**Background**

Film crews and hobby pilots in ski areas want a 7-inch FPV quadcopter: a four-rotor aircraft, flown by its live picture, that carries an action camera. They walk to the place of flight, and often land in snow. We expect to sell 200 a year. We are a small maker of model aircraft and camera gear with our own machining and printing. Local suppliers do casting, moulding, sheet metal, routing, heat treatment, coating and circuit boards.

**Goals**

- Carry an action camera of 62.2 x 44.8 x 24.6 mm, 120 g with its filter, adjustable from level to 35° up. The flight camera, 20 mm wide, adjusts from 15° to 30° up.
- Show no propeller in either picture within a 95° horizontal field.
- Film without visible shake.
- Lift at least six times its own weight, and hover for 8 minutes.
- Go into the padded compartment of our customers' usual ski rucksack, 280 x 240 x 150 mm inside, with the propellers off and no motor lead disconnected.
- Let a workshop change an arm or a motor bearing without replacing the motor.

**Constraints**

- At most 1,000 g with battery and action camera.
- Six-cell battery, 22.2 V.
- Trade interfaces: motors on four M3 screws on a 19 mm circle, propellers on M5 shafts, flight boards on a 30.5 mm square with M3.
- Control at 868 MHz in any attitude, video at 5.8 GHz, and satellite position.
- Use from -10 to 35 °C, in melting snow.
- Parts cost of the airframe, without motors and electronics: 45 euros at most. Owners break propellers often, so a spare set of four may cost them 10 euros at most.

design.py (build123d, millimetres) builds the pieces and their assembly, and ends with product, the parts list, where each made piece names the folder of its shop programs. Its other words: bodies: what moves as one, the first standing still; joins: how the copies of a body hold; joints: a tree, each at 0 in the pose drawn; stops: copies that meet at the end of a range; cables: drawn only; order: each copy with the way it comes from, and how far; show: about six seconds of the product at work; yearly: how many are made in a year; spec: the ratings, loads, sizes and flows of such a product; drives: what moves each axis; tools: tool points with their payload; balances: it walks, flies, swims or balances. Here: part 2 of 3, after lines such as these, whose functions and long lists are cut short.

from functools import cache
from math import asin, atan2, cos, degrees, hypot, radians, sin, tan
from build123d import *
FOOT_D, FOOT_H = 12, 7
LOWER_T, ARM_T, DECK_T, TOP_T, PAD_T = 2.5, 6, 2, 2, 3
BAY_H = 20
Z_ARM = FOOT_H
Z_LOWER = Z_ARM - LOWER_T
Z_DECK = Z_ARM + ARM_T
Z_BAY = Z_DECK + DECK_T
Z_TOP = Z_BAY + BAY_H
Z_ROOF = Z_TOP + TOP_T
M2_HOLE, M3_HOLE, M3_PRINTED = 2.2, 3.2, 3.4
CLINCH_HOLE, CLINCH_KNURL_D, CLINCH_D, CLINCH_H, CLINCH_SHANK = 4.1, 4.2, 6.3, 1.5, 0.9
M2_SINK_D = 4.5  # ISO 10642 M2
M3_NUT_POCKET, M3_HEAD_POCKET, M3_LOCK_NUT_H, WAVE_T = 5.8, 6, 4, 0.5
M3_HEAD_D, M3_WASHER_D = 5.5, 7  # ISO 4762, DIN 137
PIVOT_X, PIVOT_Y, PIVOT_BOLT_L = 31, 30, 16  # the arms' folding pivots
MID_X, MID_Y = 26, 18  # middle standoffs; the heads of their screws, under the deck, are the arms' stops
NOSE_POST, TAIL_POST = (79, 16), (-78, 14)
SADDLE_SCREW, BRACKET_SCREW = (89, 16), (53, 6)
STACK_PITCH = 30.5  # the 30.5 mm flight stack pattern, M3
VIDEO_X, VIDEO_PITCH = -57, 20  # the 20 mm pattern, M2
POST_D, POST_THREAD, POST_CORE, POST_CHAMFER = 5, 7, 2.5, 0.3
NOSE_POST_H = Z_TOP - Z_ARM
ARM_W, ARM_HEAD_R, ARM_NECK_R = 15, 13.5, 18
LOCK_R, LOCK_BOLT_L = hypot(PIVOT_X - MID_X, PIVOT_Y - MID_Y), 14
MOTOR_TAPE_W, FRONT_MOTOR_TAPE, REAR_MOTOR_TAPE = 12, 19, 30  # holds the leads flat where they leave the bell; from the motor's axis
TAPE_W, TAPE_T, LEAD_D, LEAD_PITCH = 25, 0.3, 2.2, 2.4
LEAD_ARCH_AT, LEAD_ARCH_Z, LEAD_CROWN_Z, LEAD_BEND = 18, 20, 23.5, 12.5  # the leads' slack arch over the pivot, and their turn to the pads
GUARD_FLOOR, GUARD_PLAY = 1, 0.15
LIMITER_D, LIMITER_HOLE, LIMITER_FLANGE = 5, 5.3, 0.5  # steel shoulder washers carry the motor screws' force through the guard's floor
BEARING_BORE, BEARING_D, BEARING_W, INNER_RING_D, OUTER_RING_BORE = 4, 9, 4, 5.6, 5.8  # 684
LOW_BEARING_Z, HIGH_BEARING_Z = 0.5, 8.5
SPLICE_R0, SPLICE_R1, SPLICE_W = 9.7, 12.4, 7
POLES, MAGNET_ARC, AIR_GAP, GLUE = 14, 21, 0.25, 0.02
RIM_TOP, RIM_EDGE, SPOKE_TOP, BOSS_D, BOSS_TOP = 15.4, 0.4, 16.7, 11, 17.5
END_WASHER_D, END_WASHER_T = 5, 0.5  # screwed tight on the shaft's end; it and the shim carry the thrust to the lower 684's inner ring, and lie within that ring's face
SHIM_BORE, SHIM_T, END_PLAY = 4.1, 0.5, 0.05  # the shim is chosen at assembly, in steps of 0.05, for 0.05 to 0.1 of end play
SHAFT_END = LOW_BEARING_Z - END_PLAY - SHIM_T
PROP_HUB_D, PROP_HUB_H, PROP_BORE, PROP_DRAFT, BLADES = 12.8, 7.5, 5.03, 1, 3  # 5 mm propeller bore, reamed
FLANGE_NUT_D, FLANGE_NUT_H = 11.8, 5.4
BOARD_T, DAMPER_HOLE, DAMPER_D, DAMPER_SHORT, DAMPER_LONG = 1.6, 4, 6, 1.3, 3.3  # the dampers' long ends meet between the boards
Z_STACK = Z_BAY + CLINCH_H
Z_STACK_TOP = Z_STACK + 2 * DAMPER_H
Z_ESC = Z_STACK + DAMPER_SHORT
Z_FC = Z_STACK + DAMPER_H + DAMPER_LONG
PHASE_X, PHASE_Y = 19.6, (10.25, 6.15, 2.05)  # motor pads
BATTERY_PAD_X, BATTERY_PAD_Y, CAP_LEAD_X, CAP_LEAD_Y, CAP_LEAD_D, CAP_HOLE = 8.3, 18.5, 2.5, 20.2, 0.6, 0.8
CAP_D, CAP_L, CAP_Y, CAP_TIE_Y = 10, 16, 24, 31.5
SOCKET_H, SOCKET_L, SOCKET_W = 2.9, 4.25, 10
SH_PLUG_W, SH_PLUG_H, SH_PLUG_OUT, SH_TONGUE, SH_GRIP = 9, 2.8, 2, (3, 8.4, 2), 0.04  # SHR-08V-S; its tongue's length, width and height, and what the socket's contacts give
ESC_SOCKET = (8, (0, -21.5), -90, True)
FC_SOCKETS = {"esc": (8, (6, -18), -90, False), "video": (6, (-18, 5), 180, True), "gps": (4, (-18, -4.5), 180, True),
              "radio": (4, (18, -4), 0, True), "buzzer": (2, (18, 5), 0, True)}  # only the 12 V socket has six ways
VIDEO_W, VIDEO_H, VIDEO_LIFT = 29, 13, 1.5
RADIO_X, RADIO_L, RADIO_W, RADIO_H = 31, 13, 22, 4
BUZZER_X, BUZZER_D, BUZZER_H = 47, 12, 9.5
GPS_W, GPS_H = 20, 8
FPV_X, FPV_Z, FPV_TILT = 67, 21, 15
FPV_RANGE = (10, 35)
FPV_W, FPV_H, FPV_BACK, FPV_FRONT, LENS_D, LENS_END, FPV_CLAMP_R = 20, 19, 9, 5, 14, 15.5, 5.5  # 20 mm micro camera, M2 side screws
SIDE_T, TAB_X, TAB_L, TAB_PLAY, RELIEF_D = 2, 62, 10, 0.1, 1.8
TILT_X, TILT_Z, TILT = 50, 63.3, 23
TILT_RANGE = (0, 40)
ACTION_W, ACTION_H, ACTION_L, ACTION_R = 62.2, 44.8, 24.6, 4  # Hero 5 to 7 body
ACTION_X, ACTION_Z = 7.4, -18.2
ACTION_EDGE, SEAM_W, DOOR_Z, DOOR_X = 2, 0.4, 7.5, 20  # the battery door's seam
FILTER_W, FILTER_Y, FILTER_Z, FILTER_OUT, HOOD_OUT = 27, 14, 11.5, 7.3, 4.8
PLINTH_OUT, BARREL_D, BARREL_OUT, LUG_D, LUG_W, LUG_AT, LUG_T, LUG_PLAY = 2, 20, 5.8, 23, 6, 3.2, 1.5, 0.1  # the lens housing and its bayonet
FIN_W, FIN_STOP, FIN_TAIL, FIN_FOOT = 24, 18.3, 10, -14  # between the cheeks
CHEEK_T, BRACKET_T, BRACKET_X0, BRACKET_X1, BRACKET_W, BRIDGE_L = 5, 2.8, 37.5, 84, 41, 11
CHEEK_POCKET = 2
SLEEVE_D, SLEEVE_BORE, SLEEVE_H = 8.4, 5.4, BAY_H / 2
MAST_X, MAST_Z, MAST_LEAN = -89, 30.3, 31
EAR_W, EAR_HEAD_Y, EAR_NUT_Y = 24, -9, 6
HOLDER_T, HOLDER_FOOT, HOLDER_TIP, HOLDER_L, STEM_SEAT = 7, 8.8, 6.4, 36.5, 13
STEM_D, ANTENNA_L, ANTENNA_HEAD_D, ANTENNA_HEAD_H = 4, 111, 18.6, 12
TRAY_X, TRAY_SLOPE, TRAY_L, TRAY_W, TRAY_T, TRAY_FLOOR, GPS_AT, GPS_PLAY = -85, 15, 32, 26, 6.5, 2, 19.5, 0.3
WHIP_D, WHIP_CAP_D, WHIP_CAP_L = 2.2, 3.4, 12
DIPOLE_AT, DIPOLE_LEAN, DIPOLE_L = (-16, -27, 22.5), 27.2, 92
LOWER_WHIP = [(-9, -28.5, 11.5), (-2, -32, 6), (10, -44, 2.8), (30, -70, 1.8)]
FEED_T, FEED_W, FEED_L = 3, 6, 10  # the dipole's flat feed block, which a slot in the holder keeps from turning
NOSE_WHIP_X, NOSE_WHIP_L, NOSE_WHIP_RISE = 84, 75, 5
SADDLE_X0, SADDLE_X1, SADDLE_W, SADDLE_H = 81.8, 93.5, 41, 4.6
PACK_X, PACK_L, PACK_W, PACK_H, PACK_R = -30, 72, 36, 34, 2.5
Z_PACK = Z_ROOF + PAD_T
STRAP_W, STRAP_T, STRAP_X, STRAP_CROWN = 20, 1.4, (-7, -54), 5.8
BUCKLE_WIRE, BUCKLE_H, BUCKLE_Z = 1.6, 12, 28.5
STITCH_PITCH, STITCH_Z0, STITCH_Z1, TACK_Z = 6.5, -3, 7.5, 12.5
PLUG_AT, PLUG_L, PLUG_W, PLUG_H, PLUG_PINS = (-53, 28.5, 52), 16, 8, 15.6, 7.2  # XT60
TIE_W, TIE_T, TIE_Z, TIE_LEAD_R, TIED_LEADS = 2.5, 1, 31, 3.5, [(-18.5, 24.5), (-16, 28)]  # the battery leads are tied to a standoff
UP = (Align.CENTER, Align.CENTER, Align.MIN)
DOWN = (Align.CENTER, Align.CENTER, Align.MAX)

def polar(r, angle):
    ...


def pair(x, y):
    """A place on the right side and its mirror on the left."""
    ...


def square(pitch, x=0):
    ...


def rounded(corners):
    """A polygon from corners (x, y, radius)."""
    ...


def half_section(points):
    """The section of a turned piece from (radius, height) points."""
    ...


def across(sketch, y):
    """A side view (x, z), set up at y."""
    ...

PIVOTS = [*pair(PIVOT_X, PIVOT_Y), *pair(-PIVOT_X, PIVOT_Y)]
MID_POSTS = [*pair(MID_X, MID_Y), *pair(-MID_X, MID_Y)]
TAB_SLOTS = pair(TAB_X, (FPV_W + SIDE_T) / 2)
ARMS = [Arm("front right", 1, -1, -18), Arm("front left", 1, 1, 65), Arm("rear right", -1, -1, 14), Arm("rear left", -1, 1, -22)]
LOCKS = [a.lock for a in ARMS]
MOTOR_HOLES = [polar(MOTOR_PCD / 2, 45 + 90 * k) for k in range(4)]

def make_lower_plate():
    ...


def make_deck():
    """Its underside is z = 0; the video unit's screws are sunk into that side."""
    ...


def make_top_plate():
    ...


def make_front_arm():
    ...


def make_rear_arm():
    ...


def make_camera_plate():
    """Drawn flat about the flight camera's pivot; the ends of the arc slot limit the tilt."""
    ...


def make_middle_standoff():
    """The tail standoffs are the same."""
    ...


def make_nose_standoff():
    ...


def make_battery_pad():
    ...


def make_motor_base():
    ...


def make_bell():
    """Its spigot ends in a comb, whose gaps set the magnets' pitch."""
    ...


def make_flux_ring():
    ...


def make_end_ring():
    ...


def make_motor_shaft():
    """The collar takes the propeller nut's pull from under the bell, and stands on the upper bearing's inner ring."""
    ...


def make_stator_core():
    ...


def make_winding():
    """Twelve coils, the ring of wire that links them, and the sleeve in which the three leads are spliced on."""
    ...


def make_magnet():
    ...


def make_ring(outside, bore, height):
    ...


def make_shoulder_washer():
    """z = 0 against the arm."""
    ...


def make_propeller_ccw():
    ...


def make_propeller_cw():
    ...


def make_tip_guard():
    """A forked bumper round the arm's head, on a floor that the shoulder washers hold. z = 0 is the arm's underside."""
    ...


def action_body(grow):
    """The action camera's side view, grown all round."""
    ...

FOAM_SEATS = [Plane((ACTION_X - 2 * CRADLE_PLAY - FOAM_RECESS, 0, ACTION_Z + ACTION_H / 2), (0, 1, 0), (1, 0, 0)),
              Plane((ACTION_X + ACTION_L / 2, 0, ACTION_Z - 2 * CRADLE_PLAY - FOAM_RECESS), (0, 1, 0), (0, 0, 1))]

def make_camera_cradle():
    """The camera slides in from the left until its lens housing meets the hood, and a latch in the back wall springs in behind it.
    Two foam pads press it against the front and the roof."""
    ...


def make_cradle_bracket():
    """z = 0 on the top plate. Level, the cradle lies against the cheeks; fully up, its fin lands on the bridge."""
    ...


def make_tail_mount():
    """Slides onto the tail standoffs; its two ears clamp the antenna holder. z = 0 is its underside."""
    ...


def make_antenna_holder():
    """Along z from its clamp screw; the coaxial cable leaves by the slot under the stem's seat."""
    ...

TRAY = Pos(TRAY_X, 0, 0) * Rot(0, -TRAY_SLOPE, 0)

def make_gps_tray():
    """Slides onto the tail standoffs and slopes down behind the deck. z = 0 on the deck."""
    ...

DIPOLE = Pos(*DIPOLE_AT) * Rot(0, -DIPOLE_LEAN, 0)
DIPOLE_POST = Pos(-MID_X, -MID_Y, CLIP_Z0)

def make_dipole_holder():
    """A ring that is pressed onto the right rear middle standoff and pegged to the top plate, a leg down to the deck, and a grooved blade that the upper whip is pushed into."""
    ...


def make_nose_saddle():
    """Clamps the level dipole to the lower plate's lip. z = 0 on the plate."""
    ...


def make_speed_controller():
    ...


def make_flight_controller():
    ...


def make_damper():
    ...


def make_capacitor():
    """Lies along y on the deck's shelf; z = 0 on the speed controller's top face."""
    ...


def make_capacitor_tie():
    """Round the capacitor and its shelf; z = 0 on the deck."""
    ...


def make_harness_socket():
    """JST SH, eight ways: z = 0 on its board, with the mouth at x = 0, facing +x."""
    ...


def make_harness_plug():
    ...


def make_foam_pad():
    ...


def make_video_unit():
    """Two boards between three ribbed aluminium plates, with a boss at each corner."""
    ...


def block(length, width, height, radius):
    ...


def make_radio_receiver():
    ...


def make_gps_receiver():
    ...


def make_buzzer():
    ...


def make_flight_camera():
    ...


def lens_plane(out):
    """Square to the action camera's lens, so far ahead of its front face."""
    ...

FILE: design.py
def make_action_camera():
    """With its lens cover off: a square housing and a barrel with two bayonet lugs stand out of the front."""
    with BuildPart() as camera:
        extrude(across(action_body(0), ACTION_W / 2), ACTION_W)
        fillet([e for face in camera.faces().filter_by(Axis.Y) for e in face.edges()], ACTION_EDGE)
        with BuildSketch(lens_plane(-ACTION_R)):
            RectangleRounded(FILTER_W, FILTER_W, 3)
        extrude(amount=ACTION_R + PLINTH_OUT)
        with BuildSketch(lens_plane(0)):
            Circle(BARREL_D / 2)
        extrude(amount=BARREL_OUT)
        with BuildSketch(lens_plane(LUG_AT)):
            Circle(LUG_D / 2)
            Rectangle(LUG_D, LUG_W, mode=Mode.INTERSECT)
        extrude(amount=LUG_T)
        with BuildSketch(Plane.XZ.offset(ACTION_W / 2)):  # seams of the battery door and of the front shell
            with Locations((ACTION_X, ACTION_Z + DOOR_Z)):
                Rectangle(DOOR_X, SEAM_W, align=(Align.MIN, Align.MAX))
            with Locations((ACTION_X + DOOR_X, ACTION_Z)):
                Rectangle(SEAM_W, DOOR_Z, align=(Align.MAX, Align.MIN))
            with Locations((ACTION_X + ACTION_L - ACTION_EDGE, ACTION_Z)):
                Rectangle(SEAM_W, ACTION_H, align=(Align.MAX, Align.MIN))
        extrude(amount=-SEAM_W, mode=Mode.SUBTRACT)
    return camera.part


def make_camera_filter():
    """Takes the lens cover's place: it goes over the lugs and locks by a quarter turn, which the cradle's hood then bars."""
    front = ACTION_X + ACTION_L
    with BuildPart() as cover:
        with BuildSketch(lens_plane(PLINTH_OUT)):
            RectangleRounded(FILTER_W, FILTER_W, 3)
            Circle(BARREL_D / 2 + LUG_PLAY, mode=Mode.SUBTRACT)
        extrude(amount=FILTER_OUT - PLINTH_OUT)
        with BuildSketch(lens_plane(LUG_AT)):
            Circle(LUG_D / 2 + LUG_PLAY)
        extrude(amount=LUG_T + LUG_PLAY, mode=Mode.SUBTRACT)
        with BuildSketch(lens_plane(PLINTH_OUT)):
            Circle(LUG_D / 2 + LUG_PLAY)
            Rectangle(LUG_W + 1, 2 * LUG_D, mode=Mode.INTERSECT)
        extrude(amount=LUG_AT - PLINTH_OUT, mode=Mode.SUBTRACT)
        with BuildSketch(Plane.YZ.offset(front + FILTER_OUT)):
            with Locations((FILTER_Y, FILTER_Z)):
                RectangleRounded(FILTER_W - 3, FILTER_W - 3, 2)
        extrude(amount=-1, mode=Mode.SUBTRACT)
    return cover.part


def make_filter_glass():
    with BuildPart() as glass:
        with BuildSketch(Plane.YZ.offset(ACTION_X + ACTION_L + FILTER_OUT)):
            with Locations((FILTER_Y, FILTER_Z)):
                RectangleRounded(FILTER_W - 3, FILTER_W - 3, 2)
        extrude(amount=-1)
    return glass.part


def make_video_antenna():
    neck, r = ANTENNA_L - ANTENNA_HEAD_H, ANTENNA_HEAD_D / 2
    with BuildPart() as antenna:
        revolve(Plane.XZ * rounded([(0, STEM_SEAT, 0), (STEM_D / 2, STEM_SEAT, 0), (STEM_D / 2, neck - 3, 0), (3, neck - 3, 0), (3, neck, 0), (r - 1.5, neck + 1, 3),
                                    (r, neck + 5, 1), (r - 0.8, ANTENNA_L - 1, 4), (0, ANTENNA_L, 0)]), Axis.Z)
    return antenna.part


def whip(path, capped):
    """A dipole's wire along a path, with a cap on each end named (0, 1)."""
    with BuildPart() as wire:
        with BuildSketch(Plane(path @ 0, z_dir=path % 0)):
            Circle(WHIP_D / 2)
        sweep(path=path)
        for end in capped:
            with BuildPart(Plane(path @ end, z_dir=(path % end) * (1 - 2 * end))) as cap:
                Cylinder(WHIP_CAP_D / 2, WHIP_CAP_L, align=UP)
                fillet(cap.edges().filter_by(GeomType.CIRCLE), 1)
    return wire.part


def make_upright_dipole():
    """Drawn from its feed point, as it lies: the lower whip bends out over the ground."""
    way = Vector(-sin(radians(DIPOLE_LEAN)), 0, cos(radians(DIPOLE_LEAN)))
    points = [Vector(p) - Vector(DIPOLE_AT) for p in LOWER_WHIP]
    out = (points[-1] - points[-2]).normalized()
    out = Vector(out.X, out.Y, 0).normalized()
    with BuildLine() as path:
        Line(way * DIPOLE_L, way * -4)
        Spline(way * -4, *points, tangents=(-way, out))
        Line(points[-1], points[-1] + out * WHIP_CAP_L)
    with BuildPart() as dipole:
        add(whip(path.wire(), (0, 1)))
        Box(FEED_T, FEED_W, FEED_L, rotation=(0, -DIPOLE_LEAN, 0))
    return dipole.part


def make_nose_dipole():
    """Drawn from its feed point; both whips curl up a little."""
    flat, bend = SADDLE_W / 2 + 4, NOSE_WHIP_L - WHIP_CAP_L
    with BuildLine() as path:
        Line((0, -flat, 0), (0, flat, 0))
        for side in (-1, 1):
            arc = TangentArc((0, side * flat, 0), (0, side * bend, NOSE_WHIP_RISE * 0.6), tangent=(0, side, 0))
            Line(arc @ 1, arc @ 1 + (arc % 1) * WHIP_CAP_L)
    with BuildPart() as dipole:
        add(whip(path.wire(), (0, 1)))
        with Locations((0, 0, -WHIP_D / 2)):
            Box(5, 8, WHIP_D + 0.8, align=UP)
    return dipole.part


def make_battery():
    with BuildPart() as pack:
        add(block(PACK_L, PACK_W, PACK_H, PACK_R))
        with BuildSketch(Plane.YZ.offset(PACK_L / 2), Plane.YZ.offset(-PACK_L / 2 + 0.4)):  # the shrink sleeve ends on the end faces
            with Locations((0, PACK_H / 2)):
                RectangleRounded(PACK_W - 12, PACK_H - 12, 5)
        extrude(amount=-0.4, mode=Mode.SUBTRACT)
    return pack.part


BUCKLE_Y = -PACK_W / 2 - STRAP_T - BUCKLE_WIRE / 2 - 0.2


def make_strap():
    """Round pack and top plate, z = 0 under the pack: through the buckle on -y, back over the top, and down the other side to its round tail."""
    side, under = PACK_W / 2, -PAD_T - TOP_T
    thick, tail = BUCKLE_Y - BUCKLE_WIRE / 2 - 0.7, side + 2 * STRAP_T + 0.4
    with BuildPart() as strap:
        with BuildSketch(Plane.YZ):
            add(rounded([(-side - STRAP_T, under - STRAP_T, 1.8), (side + STRAP_T, under - STRAP_T, 1.8), (side + STRAP_T, PACK_H - 2, 0), (tail, PACK_H - 2, 0),
                         (tail, PACK_H + STRAP_CROWN - 2, 6), (0, PACK_H + STRAP_CROWN + 0.5, 60), (thick, PACK_H + STRAP_CROWN - 1, 4), (thick, 15, 0), (-side - STRAP_T, 11, 0)]))
            add(rounded([(-side, under, 0), (side, under, 0), (side, PACK_H, PACK_R), (side - 4, PACK_H, 0), (0, PACK_H + 2.5, 30), (4 - side, PACK_H, 0), (-side, PACK_H, PACK_R)]), mode=Mode.SUBTRACT)
            with Locations((BUCKLE_Y, BUCKLE_Z - BUCKLE_H / 2), (BUCKLE_Y, BUCKLE_Z + BUCKLE_H / 2)):
                Circle(BUCKLE_WIRE / 2, mode=Mode.SUBTRACT)
        extrude(amount=STRAP_W / 2, both=True)
        extrude(across(rounded([(-STRAP_W / 2, PACK_H - 2, 0), (-STRAP_W / 2, 8, 9), (STRAP_W / 2, 8, 9), (STRAP_W / 2, PACK_H - 2, 0)]), tail), tail - side - STRAP_T)
        for y in (side + STRAP_T, SEAM_W - side - STRAP_T):  # rows of stitches
            with BuildSketch(Plane.XZ.offset(-y)):
                with Locations((0, (STITCH_Z0 + STITCH_Z1) / 2)):
                    with GridLocations(STITCH_PITCH, 0, 3, 1):
                        Rectangle(SEAM_W, STITCH_Z1 - STITCH_Z0)
            extrude(amount=SEAM_W, mode=Mode.SUBTRACT)
        with Locations((0, -side - STRAP_T, TACK_Z)):  # the bar tack under the buckle
            Box(STRAP_W - 2, 3, 1.5)
    return strap.part


def make_buckle():
    with BuildPart() as buckle:
        with BuildSketch(Plane.XZ.offset(-BUCKLE_Y), mode=Mode.PRIVATE) as loop:
            with Locations((0, BUCKLE_Z)):
                RectangleRounded(STRAP_W + 3.2, BUCKLE_H, 1.5)
        path = loop.sketch.wire()
        with BuildSketch(Plane(path @ 0, z_dir=path % 0)):
            Circle(BUCKLE_WIRE / 2)
        sweep(path=path)
    return buckle.part


def xt60_section(shrink):
    w, h = PLUG_W / 2 - shrink, PLUG_H / 2 - shrink
    return rounded([(-w, -h, 0.5), (w, -h, 0.5), (w, h - 2.5, 0.5), (w - 2.5, h, 0.5), (2.5 - w, h, 0.5), (-w, h - 2.5, 0.5)])


def make_craft_plug():
    with BuildPart() as plug:
        extrude(Plane.YZ * xt60_section(0), PLUG_L)
        extrude(Plane.YZ * xt60_section(0.8), 7, mode=Mode.SUBTRACT)
    return plug.part


def make_battery_plug():
    with BuildPart() as plug:
        extrude(Plane.YZ * xt60_section(0), -PLUG_L / 2)
        extrude(Plane.YZ * xt60_section(0.8), 7)
    return plug.part


def make_lead_tape(width=TAPE_W):
    """One turn round the arm and its three leads; z = 0 on the arm's top face."""
    def section(grow):
        side, leads = ARM_W / 2 + grow, LEAD_PITCH + LEAD_D / 2 + grow
        return Plane.YZ * rounded([(-side, -ARM_T - grow, 0), (side, -ARM_T - grow, 0), (side, grow, 0), (leads, LEAD_D + 0.1 + grow, 1), (-leads, LEAD_D + 0.1 + grow, 1), (-side, grow, 0)])

    with BuildPart() as tape:
        extrude(section(TAPE_T), width)
        extrude(section(0), width, mode=Mode.SUBTRACT)
    return tape.part


def make_lead_tie():
    """Round the left rear middle standoff and both battery leads, so that a pull on the plug doesn't reach the pads."""
    with BuildSketch() as loop:
        Polygon((-MID_X, MID_Y), *TIED_LEADS, align=None)
        offset(amount=POST_D / 2)
        with Locations(*TIED_LEADS):
            Circle(TIE_LEAD_R)
    with BuildPart() as tie:
        with BuildSketch():
            offset(loop.sketch, TIE_T)
            with Locations((-MID_X + 1.5, MID_Y + 7)):  # its lock
                Rectangle(3.5, 4.5, rotation=-45)
            add(loop.sketch, mode=Mode.SUBTRACT)
        extrude(amount=TIE_W / 2, both=True)
    return tie.part


def make_foot():
    with BuildPart() as foot:
        Cone(FOOT_D / 2 - 0.9, FOOT_D / 2, FOOT_H, align=DOWN)
    return foot.part


# ---- Standard fasteners

HEADS = {("ISO7380", 3): (5.7, 1.65, 2), ("ISO4762", 3): (M3_HEAD_D, 3, 2.5), ("ISO4762", 2): (3.8, 2, 1.5), ("ISO10642", 2): (M2_SINK_D, 1.25, 1.3)}


def make_screw(name):
    standard, size = name.split(" M")
    d, length = map(int, size.split("x"))
    head_d, head_h, key = HEADS[standard, d]
    r = head_d / 2
    head = {"ISO7380": [(d / 2, 0), (r, 0), (r, 0.3), (0.85 * r, 0.55 * head_h), (0.5 * r, head_h), (0, head_h)],
            "ISO4762": [(d / 2, 0), (r, 0), (r, 0.9 * head_h), (0.9 * r, head_h), (0, head_h)],
            "ISO10642": [(d / 2, -head_h), (r, 0), (0, 0)]}[standard]
    with BuildPart() as screw:
        revolve(half_section([(0, -length), (0.38 * d, -length), (d / 2, 0.12 * d - length), *head]), Axis.Z)
        with BuildSketch(Plane.XY.offset(head[-1][1])):
            RegularPolygon(key / 2, 6, major_radius=False)
        extrude(amount=-0.55 * head_h, mode=Mode.SUBTRACT)
    return screw.part


def make_nut(d, flats, height, crown=0, flange=0):
    with BuildPart() as nut:
        with BuildSketch():
            RegularPolygon(flats / 2, 6, major_radius=False)
        extrude(amount=height)
        if crown:
            Cylinder(0.47 * flats, crown, align=UP)
            chamfer(nut.faces().sort_by(Axis.Z)[-1].edges(), 0.06 * flats)
        if flange:
            revolve(half_section([(0, 0), (flange / 2, 0), (flange / 2, 0.6), (flats / 2, 1.4), (0, 1.4)]), Axis.Z)
        Hole(d / 2)
    return nut.part


def make_press_nut():
    with BuildPart() as nut:
        Cylinder(CLINCH_D / 2, CLINCH_H, align=UP)
        Cylinder(CLINCH_KNURL_D / 2, CLINCH_SHANK, align=DOWN)
        Hole(1.5)
    return nut.part


SCREWS = {"Pivot bolt": f"ISO7380 M3x{PIVOT_BOLT_L}", "Lock bolt": f"ISO7380 M3x{LOCK_BOLT_L}", "Stop screw": "ISO4762 M3x6", "Plate screw": "ISO7380 M3x6", "Nose screw": "ISO7380 M3x8",
          "Bracket screw": "ISO7380 M3x10", "Bridge screw": "ISO7380 M3x8", "Stack screw": "ISO7380 M3x20", "Motor screw": "ISO4762 M3x10",
          "Saddle screw": "ISO4762 M3x10", "Tilt screw": "ISO4762 M3x35", "Mast screw": "ISO4762 M3x20",
          "Shaft screw": "ISO4762 M2x4", "Camera screw": "ISO4762 M2x6", "Video screw": "ISO10642 M2x20"}

CRADLE = Pos(TILT_X, 0, TILT_Z) * Rot(0, -TILT, 0)
FPV = Pos(FPV_X, 0, FPV_Z) * Rot(0, -FPV_TILT, 0)
FPV_SCREWS = [FPV * Pos(x, side * (FPV_W / 2 + SIDE_T), 0) * Rot(-90 * side, 0, 0) for side in (-1, 1) for x in (0, -FPV_CLAMP_R)]
MAST = Pos(MAST_X, 0, MAST_Z) * Rot(0, -MAST_LEAN, 0)
GPS = Pos(0, 0, Z_BAY) * TRAY * Pos(-GPS_AT, 0, TRAY_FLOOR)
STRAPS = [Pos(STRAP_X[0], 0, Z_PACK), Pos(STRAP_X[1], 0, Z_PACK) * Rot(0, 0, 180)]
FLIP, RIGHTWARD, LEFTWARD = Rot(180, 0, 0), Rot(90, 0, 0), Rot(-90, 0, 0)
Z_VIDEO = Z_BAY + VIDEO_LIFT
HARNESS_ENDS = [Pos(*mouth, z) * Rot(0, 0, facing) * Rot(0 if top else 180, 0, 0) for (_, mouth, facing, top), z in ((ESC_SOCKET, Z_ESC + BOARD_T), (FC_SOCKETS["esc"], Z_FC))]
TILT_GRIP = FIN_W / 2 + CHEEK_T - CHEEK_POCKET

if __name__ == "__main__":
    screw = {piece: make_screw(name) for piece, name in SCREWS.items()}
    front_arm, rear_arm, camera_plate, guard, foot, tape = make_front_arm(), make_rear_arm(), make_camera_plate(), make_tip_guard(), make_foot(), make_lead_tape()
    post, nose_post, motor_tape, limiter = make_middle_standoff(), make_nose_standoff(), make_lead_tape(MOTOR_TAPE_W), make_shoulder_washer()
    base, core, winding, bell, flux_ring = make_motor_base(), make_stator_core(), make_winding(), make_bell(), make_flux_ring()
    end_ring, shaft, magnet = make_end_ring(), make_motor_shaft(), make_magnet()
    outer_ring, inner_ring = make_ring(BEARING_D, OUTER_RING_BORE, BEARING_W), make_ring(INNER_RING_D, BEARING_BORE, BEARING_W)
    washer, spacer, damper, strap, buckle = make_ring(END_WASHER_D, M2_HOLE, END_WASHER_T), make_ring(5, M2_HOLE, VIDEO_LIFT), make_damper(), make_strap(), make_buckle()
    wave_washer, lock_washer, shim = make_ring(5, M2_HOLE, WAVE_T), make_ring(M3_WASHER_D, M3_HOLE, WAVE_T), make_ring(END_WASHER_D, SHIM_BORE, SHIM_T)
    press_nut, m2_nut, m3_nut, prop_nut = make_press_nut(), make_nut(2, 4, 1.6, 2.2), make_nut(3, 5.5, 2.4, M3_LOCK_NUT_H), make_nut(5, 8, 4.2, FLANGE_NUT_H, FLANGE_NUT_D)
    assembly = Compound(children=[
        Pos(0, 0, Z_LOWER) * make_lower_plate(),  # Lower plate-1
        Pos(0, 0, Z_DECK) * make_deck(),  # Deck-1
        Pos(0, 0, Z_TOP) * make_top_plate(),  # Top plate-1
        *[a.plate * front_arm for a in ARMS[:2]],  # Front arm
        *[a.plate * rear_arm for a in ARMS[2:]],  # Rear arm
        *[Pos(x, y, Z_BAY) * press_nut for x, y in LOCKS],  # Press nut
        *[Pos(x, y, Z_TOP) * FLIP * press_nut for x, y in pair(*BRACKET_SCREW)],  # Press nut
        *[Pos(x, y, Z_BAY) * press_nut for x, y in square(STACK_PITCH)],  # Press nut
        *[Pos(x, y, Z_LOWER) * FLIP * screw["Pivot bolt"] for x, y in PIVOTS],  # Pivot bolt
        *[Pos(x, y, Z_BAY) * m3_nut for x, y in PIVOTS],  # Pivot nut
        *[Pos(x, y, Z_LOWER) * FLIP * lock_washer for x, y in LOCKS],  # Lock washer
        *[Pos(x, y, Z_LOWER - WAVE_T) * FLIP * screw["Lock bolt"] for x, y in LOCKS],  # Lock bolt

        *[Pos(x, y, Z_DECK) * FLIP * screw["Stop screw"] for x, y in MID_POSTS],  # Stop screw
        *[Pos(x, y, Z_BAY) * post for x, y in MID_POSTS],  # Middle standoff
        *[Pos(x, y, Z_BAY) * post for x, y in pair(*TAIL_POST)],  # Tail standoff
        *[Pos(x, y, Z_ARM) * nose_post for x, y in pair(*NOSE_POST)],  # Nose standoff
        *[Pos(x, y, Z_LOWER) * FLIP * screw["Nose screw"] for x, y in pair(*NOSE_POST)],  # Nose screw
        *[Pos(x, y, Z_DECK) * FLIP * screw["Plate screw"] for x, y in pair(*TAIL_POST)],  # Plate screw
        *[Pos(x, y, Z_ROOF) * screw["Plate screw"] for x, y in MID_POSTS + pair(*TAIL_POST)],  # Plate screw
        *[a.motor * Pos(0, 0, -ARM_T) * guard for a in ARMS],  # Tip guard
        *[a.top * Pos(a.foot_at, 0, -ARM_T) * foot for a in ARMS],  # Foot
        *[a.top * Pos(a.tape_at, 0, 0) * tape for a in ARMS],  # Lead tape
        *[a.top * Pos(a.motor_tape_at, 0, 0) * motor_tape for a in ARMS],  # Motor tape
        *[a.motor * base for a in ARMS],  # Motor base
        *[a.motor * Pos(x, y, -ARM_T) * limiter for a in ARMS for x, y in MOTOR_HOLES],  # Shoulder washer
        *[a.motor * Pos(x, y, -ARM_T - GUARD_FLOOR - LIMITER_FLANGE) * FLIP * screw["Motor screw"] for a in ARMS for x, y in MOTOR_HOLES],  # Motor screw
        *[a.motor * core for a in ARMS],  # Stator core
        *[a.motor * winding for a in ARMS],  # Stator winding
        *[a.motor * Pos(0, 0, z) * outer_ring for a in ARMS for z in (LOW_BEARING_Z, HIGH_BEARING_Z)],  # Bearing outer ring
        *[a.motor * Pos(0, 0, z) * inner_ring for a in ARMS for z in (LOW_BEARING_Z, HIGH_BEARING_Z)],  # Bearing inner ring
        *[a.motor * shaft for a in ARMS],  # Motor shaft
        *[a.motor * bell for a in ARMS],  # Bell
        *[a.motor * flux_ring for a in ARMS],  # Flux ring
        *[a.motor * Rot(0, 0, 360 * k / POLES) * magnet for a in ARMS for k in range(POLES)],  # Magnet
        *[a.motor * end_ring for a in ARMS],  # End ring
        *[a.motor * Pos(0, 0, SHAFT_END) * shim for a in ARMS],  # Shaft shim
        *[a.motor * Pos(0, 0, SHAFT_END) * FLIP * washer for a in ARMS],  # Shaft washer
        *[a.motor * Pos(0, 0, SHAFT_END - END_WASHER_T) * FLIP * screw["Shaft screw"] for a in ARMS],  # Shaft screw
        *[Pos(*a.centre, Z_DECK + BOSS_TOP) * Rot(0, 0, a.blade) * make_propeller_ccw() for a in ARMS if a.spin > 0],  # Propeller CCW
        *[Pos(*a.centre, Z_DECK + BOSS_TOP) * Rot(0, 0, a.blade) * make_propeller_cw() for a in ARMS if a.spin < 0],  # Propeller CW
        *[a.motor * Pos(0, 0, BOSS_TOP + PROP_HUB_H) * prop_nut for a in ARMS],  # Propeller nut
        *[Pos(x, y, Z_DECK) * FLIP * screw["Stack screw"] for x, y in square(STACK_PITCH)],  # Stack screw
        *[Pos(x, y, z) * turn * damper for z, turn in ((Z_STACK, Rot()), (Z_STACK_TOP, FLIP)) for x, y in square(STACK_PITCH)],  # Damper
        Pos(0, 0, Z_ESC) * make_speed_controller(),  # Speed controller-1
        Pos(0, 0, Z_ESC + BOARD_T) * make_capacitor(),  # Capacitor-1
        Pos(0, CAP_TIE_Y, Z_BAY) * make_capacitor_tie(),  # Capacitor tie-1
        Pos(0, 0, Z_FC) * make_flight_controller(),  # Flight controller-1
        *[place * make_harness_socket() for place in HARNESS_ENDS],  # Harness socket
        *[place * make_harness_plug() for place in HARNESS_ENDS],  # Harness plug
        *[Pos(x, y, Z_STACK_TOP) * m3_nut for x, y in square(STACK_PITCH)],  # Stack nut
        *[Pos(x, y, Z_DECK) * FLIP * screw["Video screw"] for x, y in square(VIDEO_PITCH, VIDEO_X)],  # Video screw
        *[Pos(x, y, Z_BAY) * spacer for x, y in square(VIDEO_PITCH, VIDEO_X)],  # Video spacer
        Pos(VIDEO_X, 0, Z_VIDEO) * make_video_unit(),  # Video unit-1
        *[Pos(x, y, Z_VIDEO + VIDEO_H) * m2_nut for x, y in square(VIDEO_PITCH, VIDEO_X)],  # Video nut
        Pos(RADIO_X, 0, Z_BAY) * make_radio_receiver(),  # Radio receiver-1
        Pos(BUZZER_X, 0, Z_ARM) * make_buzzer(),  # Buzzer-1
        *[Pos(FPV_X, y + SIDE_T / 2, FPV_Z) * RIGHTWARD * camera_plate for x, y in TAB_SLOTS],  # Camera plate
        FPV * make_flight_camera(),  # Flight camera-1
        *[place * wave_washer for place in FPV_SCREWS],  # Camera washer
        *[place * Pos(0, 0, WAVE_T) * screw["Camera screw"] for place in FPV_SCREWS],  # Camera screw
        Pos(NOSE_WHIP_X, 0, Z_ARM + WHIP_D / 2) * make_nose_dipole(),  # Nose dipole-1
        Pos(0, 0, Z_ARM) * make_nose_saddle(),  # Nose saddle-1
        *[Pos(x, y, Z_LOWER) * FLIP * screw["Saddle screw"] for x, y in pair(*SADDLE_SCREW)],  # Saddle screw
        *[Pos(x, y, Z_ARM + SADDLE_H - 2) * Rot(0, 0, 30) * m3_nut for x, y in pair(*SADDLE_SCREW)],  # Saddle nut
        DIPOLE_POST * make_dipole_holder(),  # Dipole holder-1
        Pos(*DIPOLE_AT) * make_upright_dipole(),  # Upright dipole-1
        Pos(0, 0, Z_BAY) * make_gps_tray(),  # GPS tray-1
        GPS * make_gps_receiver(),  # GPS receiver-1
        Pos(0, 0, Z_BAY + SLEEVE_H) * make_tail_mount(),  # Tail mount-1
        MAST * make_antenna_holder(),  # Antenna holder-1
        MAST * make_video_antenna(),  # Video antenna-1
        Pos(MAST_X, EAR_HEAD_Y, MAST_Z) * RIGHTWARD * screw["Mast screw"],  # Mast screw-1
        Pos(MAST_X, EAR_NUT_Y, MAST_Z) * LEFTWARD * m3_nut,  # Mast nut-1
        Pos(0, 0, Z_ROOF) * make_cradle_bracket(),  # Cradle bracket-1
        *[Pos(x, y, Z_ROOF + BRACKET_T) * screw["Bracket screw"] for x, y in pair(*NOSE_POST)],  # Bracket screw
        *[Pos(x, y, Z_ROOF + BRACKET_T) * screw["Bridge screw"] for x, y in pair(*BRACKET_SCREW)],  # Bridge screw
        CRADLE * make_camera_cradle(),  # Camera cradle-1
        Pos(TILT_X, -TILT_GRIP, TILT_Z) * RIGHTWARD * screw["Tilt screw"],  # Tilt screw-1
        Pos(TILT_X, TILT_GRIP, TILT_Z) * LEFTWARD * m3_nut,  # Tilt nut-1
        *[CRADLE * seat.location * make_foam_pad() for seat in FOAM_SEATS],  # Foam pad
        CRADLE * make_action_camera(),  # Action camera-1
        CRADLE * make_camera_filter(),  # Camera filter-1
        CRADLE * make_filter_glass(),  # Filter glass-1
        Pos(0, 0, Z_ROOF) * make_battery_pad(),  # Battery pad-1
        Pos(PACK_X, 0, Z_PACK) * make_battery(),  # Battery-1
        *[place * strap for place in STRAPS],  # Strap
        *[place * buckle for place in STRAPS],  # Buckle
        Pos(0, 0, TIE_Z) * make_lead_tie(),  # Lead tie-1
        Pos(*PLUG_AT) * make_craft_plug(),  # Craft plug-1
        Pos(*PLUG_AT) * make_battery_plug(),  # Battery plug-1
    ])

# ---- Pieces

PHENOLIC, CARBON = "phenolic laminate", "carbon fibre laminate"
PRINTED = "PETG"
BLACK_PRINT, RED_PRINT, CARBON_LOOK = "#17191b plastic", "#c8241c plastic", "#1c1f21 plastic"


def made(name, material, finish, **more):
    return {name: {"folder": name.lower().replace(" ", "_"), "material": material, "finish": finish, **more}}


def bought(name, what, finish, material, grams, **more):
    return {name: {"bought": what, "finish": finish, "material": material, "grams": grams, **more}}


def thread(male, d, pitch, start, end):
    return {"male": male, "d": d, "pitch": pitch, "from": list(start), "to": list(end)}


def post_threads(height):
    return [thread(False, 3, 0.5, (0, 0, 0), (0, 0, POST_THREAD)), thread(False, 3, 0.5, (0, 0, height), (0, 0, height - POST_THREAD))]


def copies(piece, first, last=None):
    return [f"{piece}-{k}" for k in range(first, (last or first) + 1)]


def share(piece, n, each):
    """The copies of a piece that belong to motor n."""
    return copies(piece, (n - 1) * each + 1, n * each)


ARM_COPIES = copies("Front arm", 1, 2) + copies("Rear arm", 1, 2)
PROPELLERS = ["Propeller CCW-1", "Propeller CW-1", "Propeller CW-2", "Propeller CCW-2"]
MOTORS = list(enumerate(ARMS, 1))
STATOR, FILTER, STRAP = "wound stator 2507, 12 teeth, 1500 rpm/V, 25 V 42 A", "ND filter for the action camera, bayonet", "battery strap 20 x 250 with buckle"
XT60 = "XT60 plug pair, 60 A steady, 180 A in bursts"

pieces = {
    **made("Lower plate", PHENOLIC, CARBON_LOOK), **made("Deck", PHENOLIC, CARBON_LOOK), **made("Top plate", PHENOLIC, CARBON_LOOK),
    **made("Front arm", CARBON, CARBON_LOOK), **made("Rear arm", CARBON, CARBON_LOOK), **made("Camera plate", PHENOLIC, CARBON_LOOK),
    **made("Middle standoff", "aluminium 6061-T6", "black", threads=post_threads(BAY_H)),
    **made("Tail standoff", "aluminium 6061-T6", "black", threads=post_threads(BAY_H), folder="middle_standoff"),
    **made("Nose standoff", "aluminium 6061-T6", "black", threads=post_threads(NOSE_POST_H)),
    **made("Motor base", "aluminium 7075-T6", "aluminium"), **made("Bell", "aluminium 7075-T6", "aluminium"), **made("End ring", "aluminium 6061-T6", "aluminium"),
    **made("Flux ring", "mild steel S235", "black paint"), **made("Motor shaft", "stainless steel 420", "stainless steel"),
    **made("Propeller CCW", "PC", "#26344a plastic"), **made("Propeller CW", "PC", "#26344a plastic"),
    **made("Tip guard", PRINTED, BLACK_PRINT), **made("Camera cradle", PRINTED, RED_PRINT), **made("Cradle bracket", PRINTED, BLACK_PRINT),
    **made("Tail mount", PRINTED, BLACK_PRINT), **made("Antenna holder", PRINTED, RED_PRINT), **made("GPS tray", PRINTED, BLACK_PRINT),
    **made("Dipole holder", PRINTED, RED_PRINT), **made("Nose saddle", PRINTED, BLACK_PRINT),
    **made("Battery pad", "rubber", "black rubber"),
    **made("Speed controller", "FR4", "black plastic"), **made("Flight controller", "FR4", "black plastic"),
    **{piece: {"bought": name, "finish": "blackened steel"} for piece, name in SCREWS.items()},  # those without a lock nut or washer have a locking patch
    "Press nut": {"bought": "CLINCH M3"},  # the knurled broaching kind, made for laminate
    **{piece: {"bought": "ISO10511 M3", "finish": "blackened steel"} for piece in ("Pivot nut", "Stack nut", "Saddle nut", "Mast nut", "Tilt nut")},
    "Video nut": {"bought": "ISO10511 M2"},
    "Camera washer": {"bought": "DIN137 M2", "finish": "blackened steel"}, "Lock washer": {"bought": "DIN137 M3", "finish": "blackened steel"},
    **bought("Shaft shim", f"shim ring {SHIM_BORE} x {END_WASHER_D} x {SHIM_T}, from a set of 0.3 to 0.8", "stainless steel", "stainless steel 304", 0.03),
    **bought("Shaft washer", f"plain washer {M2_HOLE} x {END_WASHER_D} x {END_WASHER_T}, 200 HV", "stainless steel", "stainless steel 304", 0.06),
    **bought("Shoulder washer", "steel shoulder washer M3, 5 x 1 shoulder, 7 x 0.5 flange", "blackened steel", "steel", 0.21),
    # a bearing's balls, cage and seals are left out between its two rings
    "Bearing outer ring": {"bought": "BEARING 684"}, "Bearing inner ring": {"bought": "BEARING 684"},  # sealed bearings, 684-2RS, as snow reaches the lower one through the arm
    "Foot": {"bought": f"FOOT {FOOT_D}x{FOOT_H}"},
    **bought("Propeller nut", "flanged nylon-insert lock nut M5, low", "zinc steel", "steel", 1.8, threads=[thread(False, 5, 0.8, (0, 0, 0), (0, 0, FLANGE_NUT_H))]),
    **bought("Stator core", STATOR, "#3c5a48 paint", "electrical steel", 10.5), **bought("Stator winding", STATOR, "copper", "copper", 8),
    **bought("Magnet", "arc magnet N52H 7 x 5 x 2", "nickel", "neodymium", 0.52),
    **bought("Lead tape", "cloth tape 25 mm", "black fabric", "fabric", 0.3, flexible=True),
    **bought("Motor tape", "cloth tape 12 mm", "black fabric", "fabric", 0.15, flexible=True),
    **bought("Lead tie", "cable tie 2.5 x 100", "black plastic", "PA6", 0.2, flexible=True),
    **bought("Capacitor tie", "cable tie 2.5 x 100", "black plastic", "PA6", 0.2, flexible=True),
    **bought("Harness socket", "JST SH socket SM08B-SRSS-TB", "white plastic", "PA6", 0.15), **bought("Harness plug", "JST SH plug SHR-08V-S", "white plastic", "PBT", 0.1),
    **bought("Foam pad", "self-adhesive EVA foam pad 20 x 12 x 1.5", "black foam", "foam", 0.05),
    **bought("Damper", "silicone damper M3 for a 4 mm hole", "white silicone", "silicone", 0.15),
    **bought("Capacitor", "electrolytic capacitor 470 uF 35 V, low ESR", "black plastic", "aluminium", 2.2),
    **bought("Video unit", "digital video transmitter 5.8 GHz, 7 to 26 V 9 W", "aluminium", "aluminium", 19),
    **bought("Video spacer", "silicone washer M2 x 1.5", "red silicone", "silicone", 0.03),
    **bought("Video antenna", "5.8 GHz circularly polarised antenna with coaxial lead", "black plastic", "ABS", 5),
    **bought("Flight camera", "FPV camera 20 mm, fed by the video transmitter", "#2a2d30 plastic", "ABS", 8,
             threads=[thread(False, 2, 0.4, (x, side * FPV_W / 2, 0), (x, side * (FPV_W / 2 - 4), 0)) for x in (0, -FPV_CLAMP_R) for side in (-1, 1)]),
    **bought("Radio receiver", "868 MHz diversity receiver 5 V 0.5 W, sleeved", "black plastic", "FR4", 2.5),
    **bought("Upright dipole", "868 MHz T dipole antenna with coaxial lead", "black rubber", "TPE", 3.5, flexible=True),
    **bought("Nose dipole", "868 MHz T dipole antenna with coaxial lead, level", "black rubber", "TPE", 3.5, flexible=True),
    **bought("GPS receiver", "GPS receiver module 5 V 0.25 W", "#3a3638 plastic", "ceramic", 7),
    **bought("Buzzer", "active buzzer 5 V 0.15 W", "black plastic", "PBT", 1.8),
    **bought("Action camera", "action camera with its own battery", "#202325 plastic", "PC", 112),
    **bought("Camera filter", FILTER, "#2a2d30 plastic", "aluminium", 5), **bought("Filter glass", FILTER, "chrome", "glass", 1.5),
    **bought("Battery", "LiPo pack 6S 22.2 V 1100 mAh, 100C steady, 200C in bursts, with balance lead", "#15171a plastic", "lithium polymer", 190),
    **bought("Strap", STRAP, "black fabric", "fabric", 4.5, flexible=True), **bought("Buckle", STRAP, "chrome", "steel", 1.3),
    **bought("Craft plug", XT60, "yellow plastic", "PA6", 3.5), **bought("Battery plug", XT60, "yellow plastic", "PA6", 3.5),
}

# ---- What moves

FULL_THRUST = 20  # newtons of one rotor, rounded up; the mass centre lies 25 mm ahead of the rotors' centre, so the front pair carries 63% in a hover
PARKED = {"rotor front right": -15, "rotor front left": 55, "rotor rear right": 50, "rotor rear left": -15}  # the propellers are turned so that their blades pass each other
UNSCREWED = 360 * LOCK_BOLT_L / 0.5
bodies = {"frame": ["Lower plate-1"], "cradle": ["Camera cradle-1", *copies("Foam pad", 1, 2), "Action camera-1", "Camera filter-1", "Filter glass-1"],
          "flight camera": ["Flight camera-1", *copies("Camera screw", 1, 4), *copies("Camera washer", 1, 4)]}
joints, stops, drives = [], [], []
for n, a in MOTORS:
    arm, rotor, fold, lock = f"arm {a.name}", f"rotor {a.name}", f"fold {a.name}", f"lock {a.name}"
    bodies[arm] = [ARM_COPIES[n - 1], *[f"{piece}-{n}" for piece in ("Tip guard", "Foot", "Lead tape", "Motor tape", "Motor base", "Stator core", "Stator winding")],
                   *share("Motor screw", n, 4), *share("Shoulder washer", n, 4), *share("Bearing outer ring", n, 2)]
    bodies[rotor] = [PROPELLERS[n - 1], *[f"{piece}-{n}" for piece in ("Motor shaft", "Bell", "Flux ring", "End ring", "Shaft shim", "Shaft washer", "Shaft screw", "Propeller nut")],
                     *share("Magnet", n, POLES), *share("Bearing inner ring", n, 2)]
    bodies[lock] = [f"Lock bolt-{n}", f"Lock washer-{n}"]
    # An arm folds only with its lock bolt out, and a front arm after the one behind it
    behind = [b for b in ARMS if b.side == a.side and b.end < a.end]
    first = {**{f"lock {b.name}": UNSCREWED for b in (a, *behind)}, **PARKED, **{f"fold {b.name}": b.fold for b in behind}}
    joints += [{"name": lock, "type": "screw", "on": "frame", "moves": lock, "at": [*a.lock, Z_BAY], "axis": [0, 0, -1], "pitch": 0.5, "range": [0, UNSCREWED],
                "comes_out": True, "lifted": True},
               {"name": fold, "type": "hinge", "on": "frame", "moves": arm, "at": [*a.pivot, Z_ARM + ARM_T / 2], "axis": [0, 0, a.side], "range": [0, a.fold],
                "after": first, "holds_by": [ARM_COPIES[n - 1], "Deck-1"], "lifted": True},
               {"name": rotor, "type": "hinge", "on": arm, "moves": rotor, "at": [*a.centre, Z_DECK + HIGH_BEARING_Z], "axis": [0, 0, a.spin]}]
    stops += [{"joint": fold, "at": end, "between": [ARM_COPIES[n - 1], f"Stop screw-{n}"]} for end in (0, a.fold)]
    # 1500 rpm/V is 0.0064 N m an ampere: 20 A steady; 42 A in bursts turns the propeller at 17,700 rpm for 18 N; 21,500 rpm only in fast flight, which unloads it
    drives.append({"joint": rotor, "by": [f"Stator core-{n}", f"Flux ring-{n}"], "rated": 0.13, "peak": 0.27, "speed": 21500 * 6, "brake": False})
joints += [{"name": "action camera tilt", "type": "hinge", "on": "frame", "moves": "cradle", "at": [TILT_X, 0, TILT_Z], "axis": [0, -1, 0],
            "range": [end - TILT for end in TILT_RANGE], "holds_by": ["Camera cradle-1", "Cradle bracket-1"]},
           {"name": "flight camera tilt", "type": "hinge", "on": "frame", "moves": "flight camera", "at": [FPV_X, 0, FPV_Z], "axis": [0, -1, 0],
            "range": [end - FPV_TILT for end in FPV_RANGE], "holds_by": ["Flight camera-1", "Camera plate-1"]}]
stops += [{"joint": "action camera tilt", "at": end - TILT, "between": ["Camera cradle-1", "Cradle bracket-1"]} for end in TILT_RANGE]
stops += [{"joint": "flight camera tilt", "at": end - FPV_TILT, "between": ["Camera screw-2", "Camera plate-1"]} for end in FPV_RANGE]

# The radio receiver, buzzer and GPS receiver are stuck on with foam tape, not glue
# The video antenna holds by its slit holder's spring, and the harness plugs by their contacts: these "press" joins come apart by hand
joins = [*[[nut, "Deck-1", "press"] for nut in copies("Press nut", 1, 4) + copies("Press nut", 7, 10)], *[[nut, "Top plate-1", "press"] for nut in copies("Press nut", 5, 6)],
         ["Capacitor-1", "Speed controller-1", "solder"], ["Capacitor tie-1", "Capacitor-1", "tie"], ["Capacitor tie-1", "Deck-1", "tie"],
         ["Harness socket-1", "Speed controller-1", "solder"], ["Harness socket-2", "Flight controller-1", "solder"],
         *[[f"Harness plug-{k}", f"Harness socket-{k}", "press"] for k in (1, 2)], ["Radio receiver-1", "Deck-1", "glue"], ["Buzzer-1", "Lower plate-1", "glue"],
         ["GPS receiver-1", "GPS tray-1", "glue"], ["Battery pad-1", "Top plate-1", "glue"], ["Dipole holder-1", "Middle standoff-3", "press"],
         ["Upright dipole-1", "Dipole holder-1", "snap"], ["Video antenna-1", "Antenna holder-1", "press"],
         ["Action camera-1", "Camera cradle-1", "snap"], *[[pad, "Camera cradle-1", "glue"] for pad in copies("Foam pad", 1, 2)],
         ["Lead tie-1", "Middle standoff-4", "tie"], *[[strap, held, "tie"] for strap in copies("Strap", 1, 2) for held in ("Battery-1", "Top plate-1")]]
for n, a in MOTORS:
    joins += [[f"Stator core-{n}", f"Motor base-{n}", "glue"], [f"Motor shaft-{n}", f"Bell-{n}", "press"], [f"Flux ring-{n}", f"Bell-{n}", "glue"],
              [f"Shaft screw-{n}", f"Motor shaft-{n}", "glue"],  # thread lock, which a key breaks
              [f"End ring-{n}", f"Flux ring-{n}", "glue"], [f"Foot-{n}", ARM_COPIES[n - 1], "glue"], *[[f"{tape}-{n}", ARM_COPIES[n - 1], "glue"] for tape in ("Lead tape", "Motor tape")],
              *[[magnet, f"Flux ring-{n}", "glue"] for magnet in share("Magnet", n, POLES)],
              *[[ring, f"Motor base-{n}", "press"] for ring in share("Bearing outer ring", n, 2)]]


# ---- Cables

def point(body, place, way, frame=Location()):
    """A point of a cable and its direction there, given in a frame."""
    at = (frame * Pos(*place)).position
    return [body, [round(v, 2) for v in at], [round(v, 3) for v in ((frame * Pos(Vector(place) + Vector(way))).position - at).normalized()]]


def run(*points):
    return [point("frame", place, way) for place, way in points]


def cable(d, colour, through):
    return {"d": d, "finish": f"{colour} rubber", "through": through}


def motor_lead(a, k):
    """One of three 18 AWG leads: flat on the arm from the splice through both tapes, in a slack arch over the folding pivot, and round the standoff to its pad."""
    arm, aside, lane = f"arm {a.name}", k * LEAD_PITCH, 1 + k * a.spin
    flat, pad, bend = LEAD_D / 2 + 0.05, Z_ESC + BOARD_T + LEAD_D / 2, LEAD_BEND + lane * LEAD_PITCH
    return cable(LEAD_D, "black", [
        point(arm, (-SPLICE_R1, aside, flat), (-1, 0, 0), a.motor),
        *[point(arm, (x, aside, flat), (-1, 0, 0), a.top) for x in (a.motor_tape_at + MOTOR_TAPE_W, a.tape_at)],
        point(arm, (LEAD_ARCH_AT, aside, LEAD_ARCH_Z - Z_DECK), (-1, 0, 0.75), a.top),
        *run(((a.end * (PHASE_X + 1 + bend), a.side * (PHASE_Y[lane] + bend), LEAD_CROWN_Z), (0.15 * (a.end < 0), -a.side, -0.2)),
             ((a.end * (PHASE_X + 1), a.side * PHASE_Y[lane], pad), (-a.end, 0, 0)))])


def harness_wire(k):
    """One of the eight wires between the two boards' plugs."""
    esc, fc = HARNESS_ENDS
    low, high = point("frame", (SH_PLUG_OUT, k - 3.5, SOCKET_H / 2), (1, 0, 0), esc), point("frame", (SH_PLUG_OUT, 3.5 - k, SOCKET_H / 2), (-1, 0, 0), fc)
    (x0, y0, z0), (x1, _, z1) = low[1], high[1]
    return cable(0.7, "white", [low, *run((((x0 + x1) / 2, y0 - 3.5, (z0 + z1) / 2), (1, 0, 0.7)), ((x1, y0, z1), (0, 1, 0))), high])


def socket_lead(name, onward):
    """The wires from one of the flight controller's sockets, side by side at its pitch: plus, ground and the signals. Two of the video socket's ways stay empty."""
    ways, (x, y), facing, _ = FC_SOCKETS[name]
    through = run(((x, y, Z_FC + BOARD_T + SOCKET_H / 2), (*polar(1, facing), 0))) + onward
    return [cable(0.7, colour, [[body, [px, round(py + (k - (ways - 1) / 2) * cos(radians(facing)), 2), pz], way] for body, (px, py, pz), way in through])
            for k, colour in enumerate(("red", "black", "white", "white")[:ways])]


PLUG_X, PLUG_Y, PLUG_Z = PLUG_AT
Z_PLUS, Z_MINUS, Z_PAD, Z_RADIO = PLUG_Z + PLUG_PINS / 2, PLUG_Z - PLUG_PINS / 2, Z_ESC + BOARD_T + 2, Z_BAY + RADIO_H / 2
PACK_BACK, PLUG_FRONT, RADIO_FRONT = PACK_X - PACK_L / 2, PLUG_X + PLUG_L, RADIO_X + RADIO_L / 2

# Rails
# VBAT 22.2 V (25.2 full) from the 6S pack (110 A steady, 220 A in bursts): 12 AWG pair, XT60, shunts, four bridges of 40 V transistors; no fuse
#     5.4 A in a hover, 30 A in a climb; four motors at their peak take 168 A at most, which pack, plug and board bear for 5 s; two clamp diodes and the capacitor take the spikes
#     the flight controller reads the shunts, and its throttle limit holds the mean to the plug's 60 A and each motor to its peak
#   VBAT by a 1.5 A fuse and the harness: flight controller, 0.6 A with all that it feeds; it reads VBAT and sounds the buzzer when the pack runs low
#   12 V 0.75 A from the flight controller's second 2 A converter: video unit, on the only six-way socket
#   the pack's balance lead, used only on the charger, is left out
#   10 V 0.15 A and 3.3 V 0.05 A from the speed controller's regulators: four gate drivers, four motor controllers
#   5 V 0.3 A from the flight controller's 2 A converter: radio receiver, GPS receiver, buzzer
#   3.3 V 0.1 A from that or from the USB socket, each through a diode of its own: processor, gyro, barometer, lamp
# Drivers and inputs
#   motors 1 to 4: one six-transistor bridge each, three 18 AWG leads; the idle phase gives the rotor's position, and braking is electrical
#   throttle signals, current reading and VBAT: eight-wire harness between the boards
#   radio receiver on UART 1, video unit on UART 2, GPS receiver on UART 6, buzzer on a transistor: one JST SH lead each
#   flight camera and the three antennas: coaxial leads
#   stopping: the radio's arming switch cuts the bridges, and the XT60 isolates the craft; there is no stop button, brake or fan
cables = [
    *[motor_lead(a, k) for a in ARMS for k in (-1, 0, 1)],
    *[harness_wire(k) for k in range(8)],
    *[cable(4, colour, run(((PACK_BACK + 0.4, 0, z), (-1, 0.7, 0)), ((PACK_BACK - 8, 15, z), (0, 1, 0)),
                           ((PLUG_X - PLUG_L / 2, PLUG_Y, z), (1, 0, 0)))) for colour, z in (("red", Z_PLUS), ("black", Z_MINUS))],
    cable(4, "red", run(((PLUG_FRONT, PLUG_Y, Z_PLUS), (1, 0, 0)), ((*TIED_LEADS[1], TIE_Z), (0.45, -0.3, -1)), ((-1, 21.5, 23.6), (1, -0.2, -0.1)),
                        ((BATTERY_PAD_X, BATTERY_PAD_Y + 1.5, Z_PAD), (1, -0.3, -0.5)))),
    cable(4, "black", run(((PLUG_FRONT, PLUG_Y, Z_MINUS), (1, 0, 0)), ((*TIED_LEADS[0], TIE_Z), (0.4, -0.3, -1)),
                          ((-BATTERY_PAD_X, BATTERY_PAD_Y + 1.5, Z_PAD), (1, -0.3, -0.4)))),
    *socket_lead("video", run(((VIDEO_X + VIDEO_W / 2, 5, Z_VIDEO + 8.5), (-1, 0, 0)))),
    *socket_lead("radio", run(((38, -4, 26), (1, 0, -0.4)), ((RADIO_FRONT + 5, -4, 21), (0, 0, -1)), ((RADIO_FRONT, -4, Z_RADIO), (-1, 0, 0)))),
    *socket_lead("buzzer", run(((34, 4, 27.5), (1, 0, -0.3)), ((BUZZER_X - 3, 2, Z_ARM + BUZZER_H), (0, 0, -1)))),
    *socket_lead("gps", [*run(((-33, -3, 25.5), (-1, 0, -0.8)), ((-37.5, -0.5, 19.5), (-0.3, 0, -1)), ((-42, -0.5, Z_BAY + 0.7), (-1, 0, 0)), ((-82, -0.5, Z_BAY + 0.7), (-1, 0, 0))),
                         point("frame", (GPS_W / 2, -0.5, 2), (-1, 0, 0), GPS)]),
    cable(1.5, "black", [point("flight camera", (-FPV_BACK, 0, 3), (-1, 0, 0), FPV),
                         *run(((46, 0, 21), (-1, 0, 0.2)), ((30, 0.5, 29), (-1, 0, 0.4)), ((14, 0.5, 32.2), (-1, 0, 0)), ((-20, 0, 32.2), (-1, 0, 0)),
                              ((VIDEO_X + VIDEO_W / 2, 0, Z_VIDEO + 11), (-1, 0, 0)))]),
    cable(1.4, "black", [*run(((VIDEO_X - VIDEO_W / 2, 0, Z_VIDEO + 11.5), (-1, 0, 0.3)), ((-80, 0, 33), (-1, 0, 0.8))),
                         point("frame", (HOLDER_FOOT / 2, 0, 5.5), (-0.8, 0, 0.6), MAST), point("frame", (0, 0, STEM_SEAT), (0, 0, 1), MAST)]),
    cable(1.1, "black", [*run(((RADIO_X - 4, -RADIO_W / 2, Z_RADIO - 0.5), (-0.5, -1, 0)), ((22, -16, Z_BAY + 0.7), (-0.5, -1, 0)), ((13, -22, Z_BAY + 0.7), (-1, 0, 0)),
                              ((-2, -23, Z_BAY + 0.7), (-1, -0.2, 0))), point("frame", (FEED_T / 2, 0, -4), (-1, 0, 0.9), DIPOLE)]),
    cable(1.1, "black", run(((RADIO_FRONT, 6.5, Z_RADIO), (1, 0.2, 0)), ((47, 8, Z_RADIO - 0.5), (1, 0, -0.3)), ((56, 6, 10), (0.8, -0.3, -0.7)), ((66, 2, Z_ARM - 0.3), (1, -0.3, 0)),
                            ((75, 0, Z_ARM + 0.8), (1, 0, 0.1)), ((NOSE_WHIP_X - 2.5, 0, Z_ARM + WHIP_D / 2), (1, 0, 0)))),
]

# ---- Order of assembly

ABOVE, BELOW, RIGHT, LEFT = [0, 0, 1], [0, 0, -1], [0, -1, 0], [0, 1, 0]


def put(names, way=None, travel=30):
    names = [names] if isinstance(names, str) else names
    return {"put": names, "from": list(way), "travel": travel} if way else {"put": names}


def group(name, *steps):
    return {"group": name, "steps": list(steps)}


def bearing(k):
    return [f"Bearing outer ring-{k}", f"Bearing inner ring-{k}"]


def leaning(angle, way):
    return point("frame", (0, 0, 0), way, Rot(0, -angle, 0))[2]


order = []
for n, a in MOTORS:  # a finished rotor is balanced to G6.3 with epoxy putty between its magnets, which is not drawn
    order += [group(f"rotor {n}", put(f"Bell-{n}"), put(f"Motor shaft-{n}", BELOW), put(f"Flux ring-{n}", BELOW), put(share("Magnet", n, POLES), BELOW), put(f"End ring-{n}", BELOW)),
              group(f"motor {n}", put(f"Motor base-{n}"), put(bearing(2 * n - 1), BELOW), put(bearing(2 * n), ABOVE), put([f"Stator core-{n}", f"Stator winding-{n}"], ABOVE),
                    put(f"@rotor {n}", ABOVE), put(f"Shaft shim-{n}", BELOW), put(f"Shaft washer-{n}", BELOW), put(f"Shaft screw-{n}", BELOW))]

LENS = point("cradle", (ACTION_X + ACTION_L, FILTER_Y, FILTER_Z), (1, 0, 0), CRADLE)
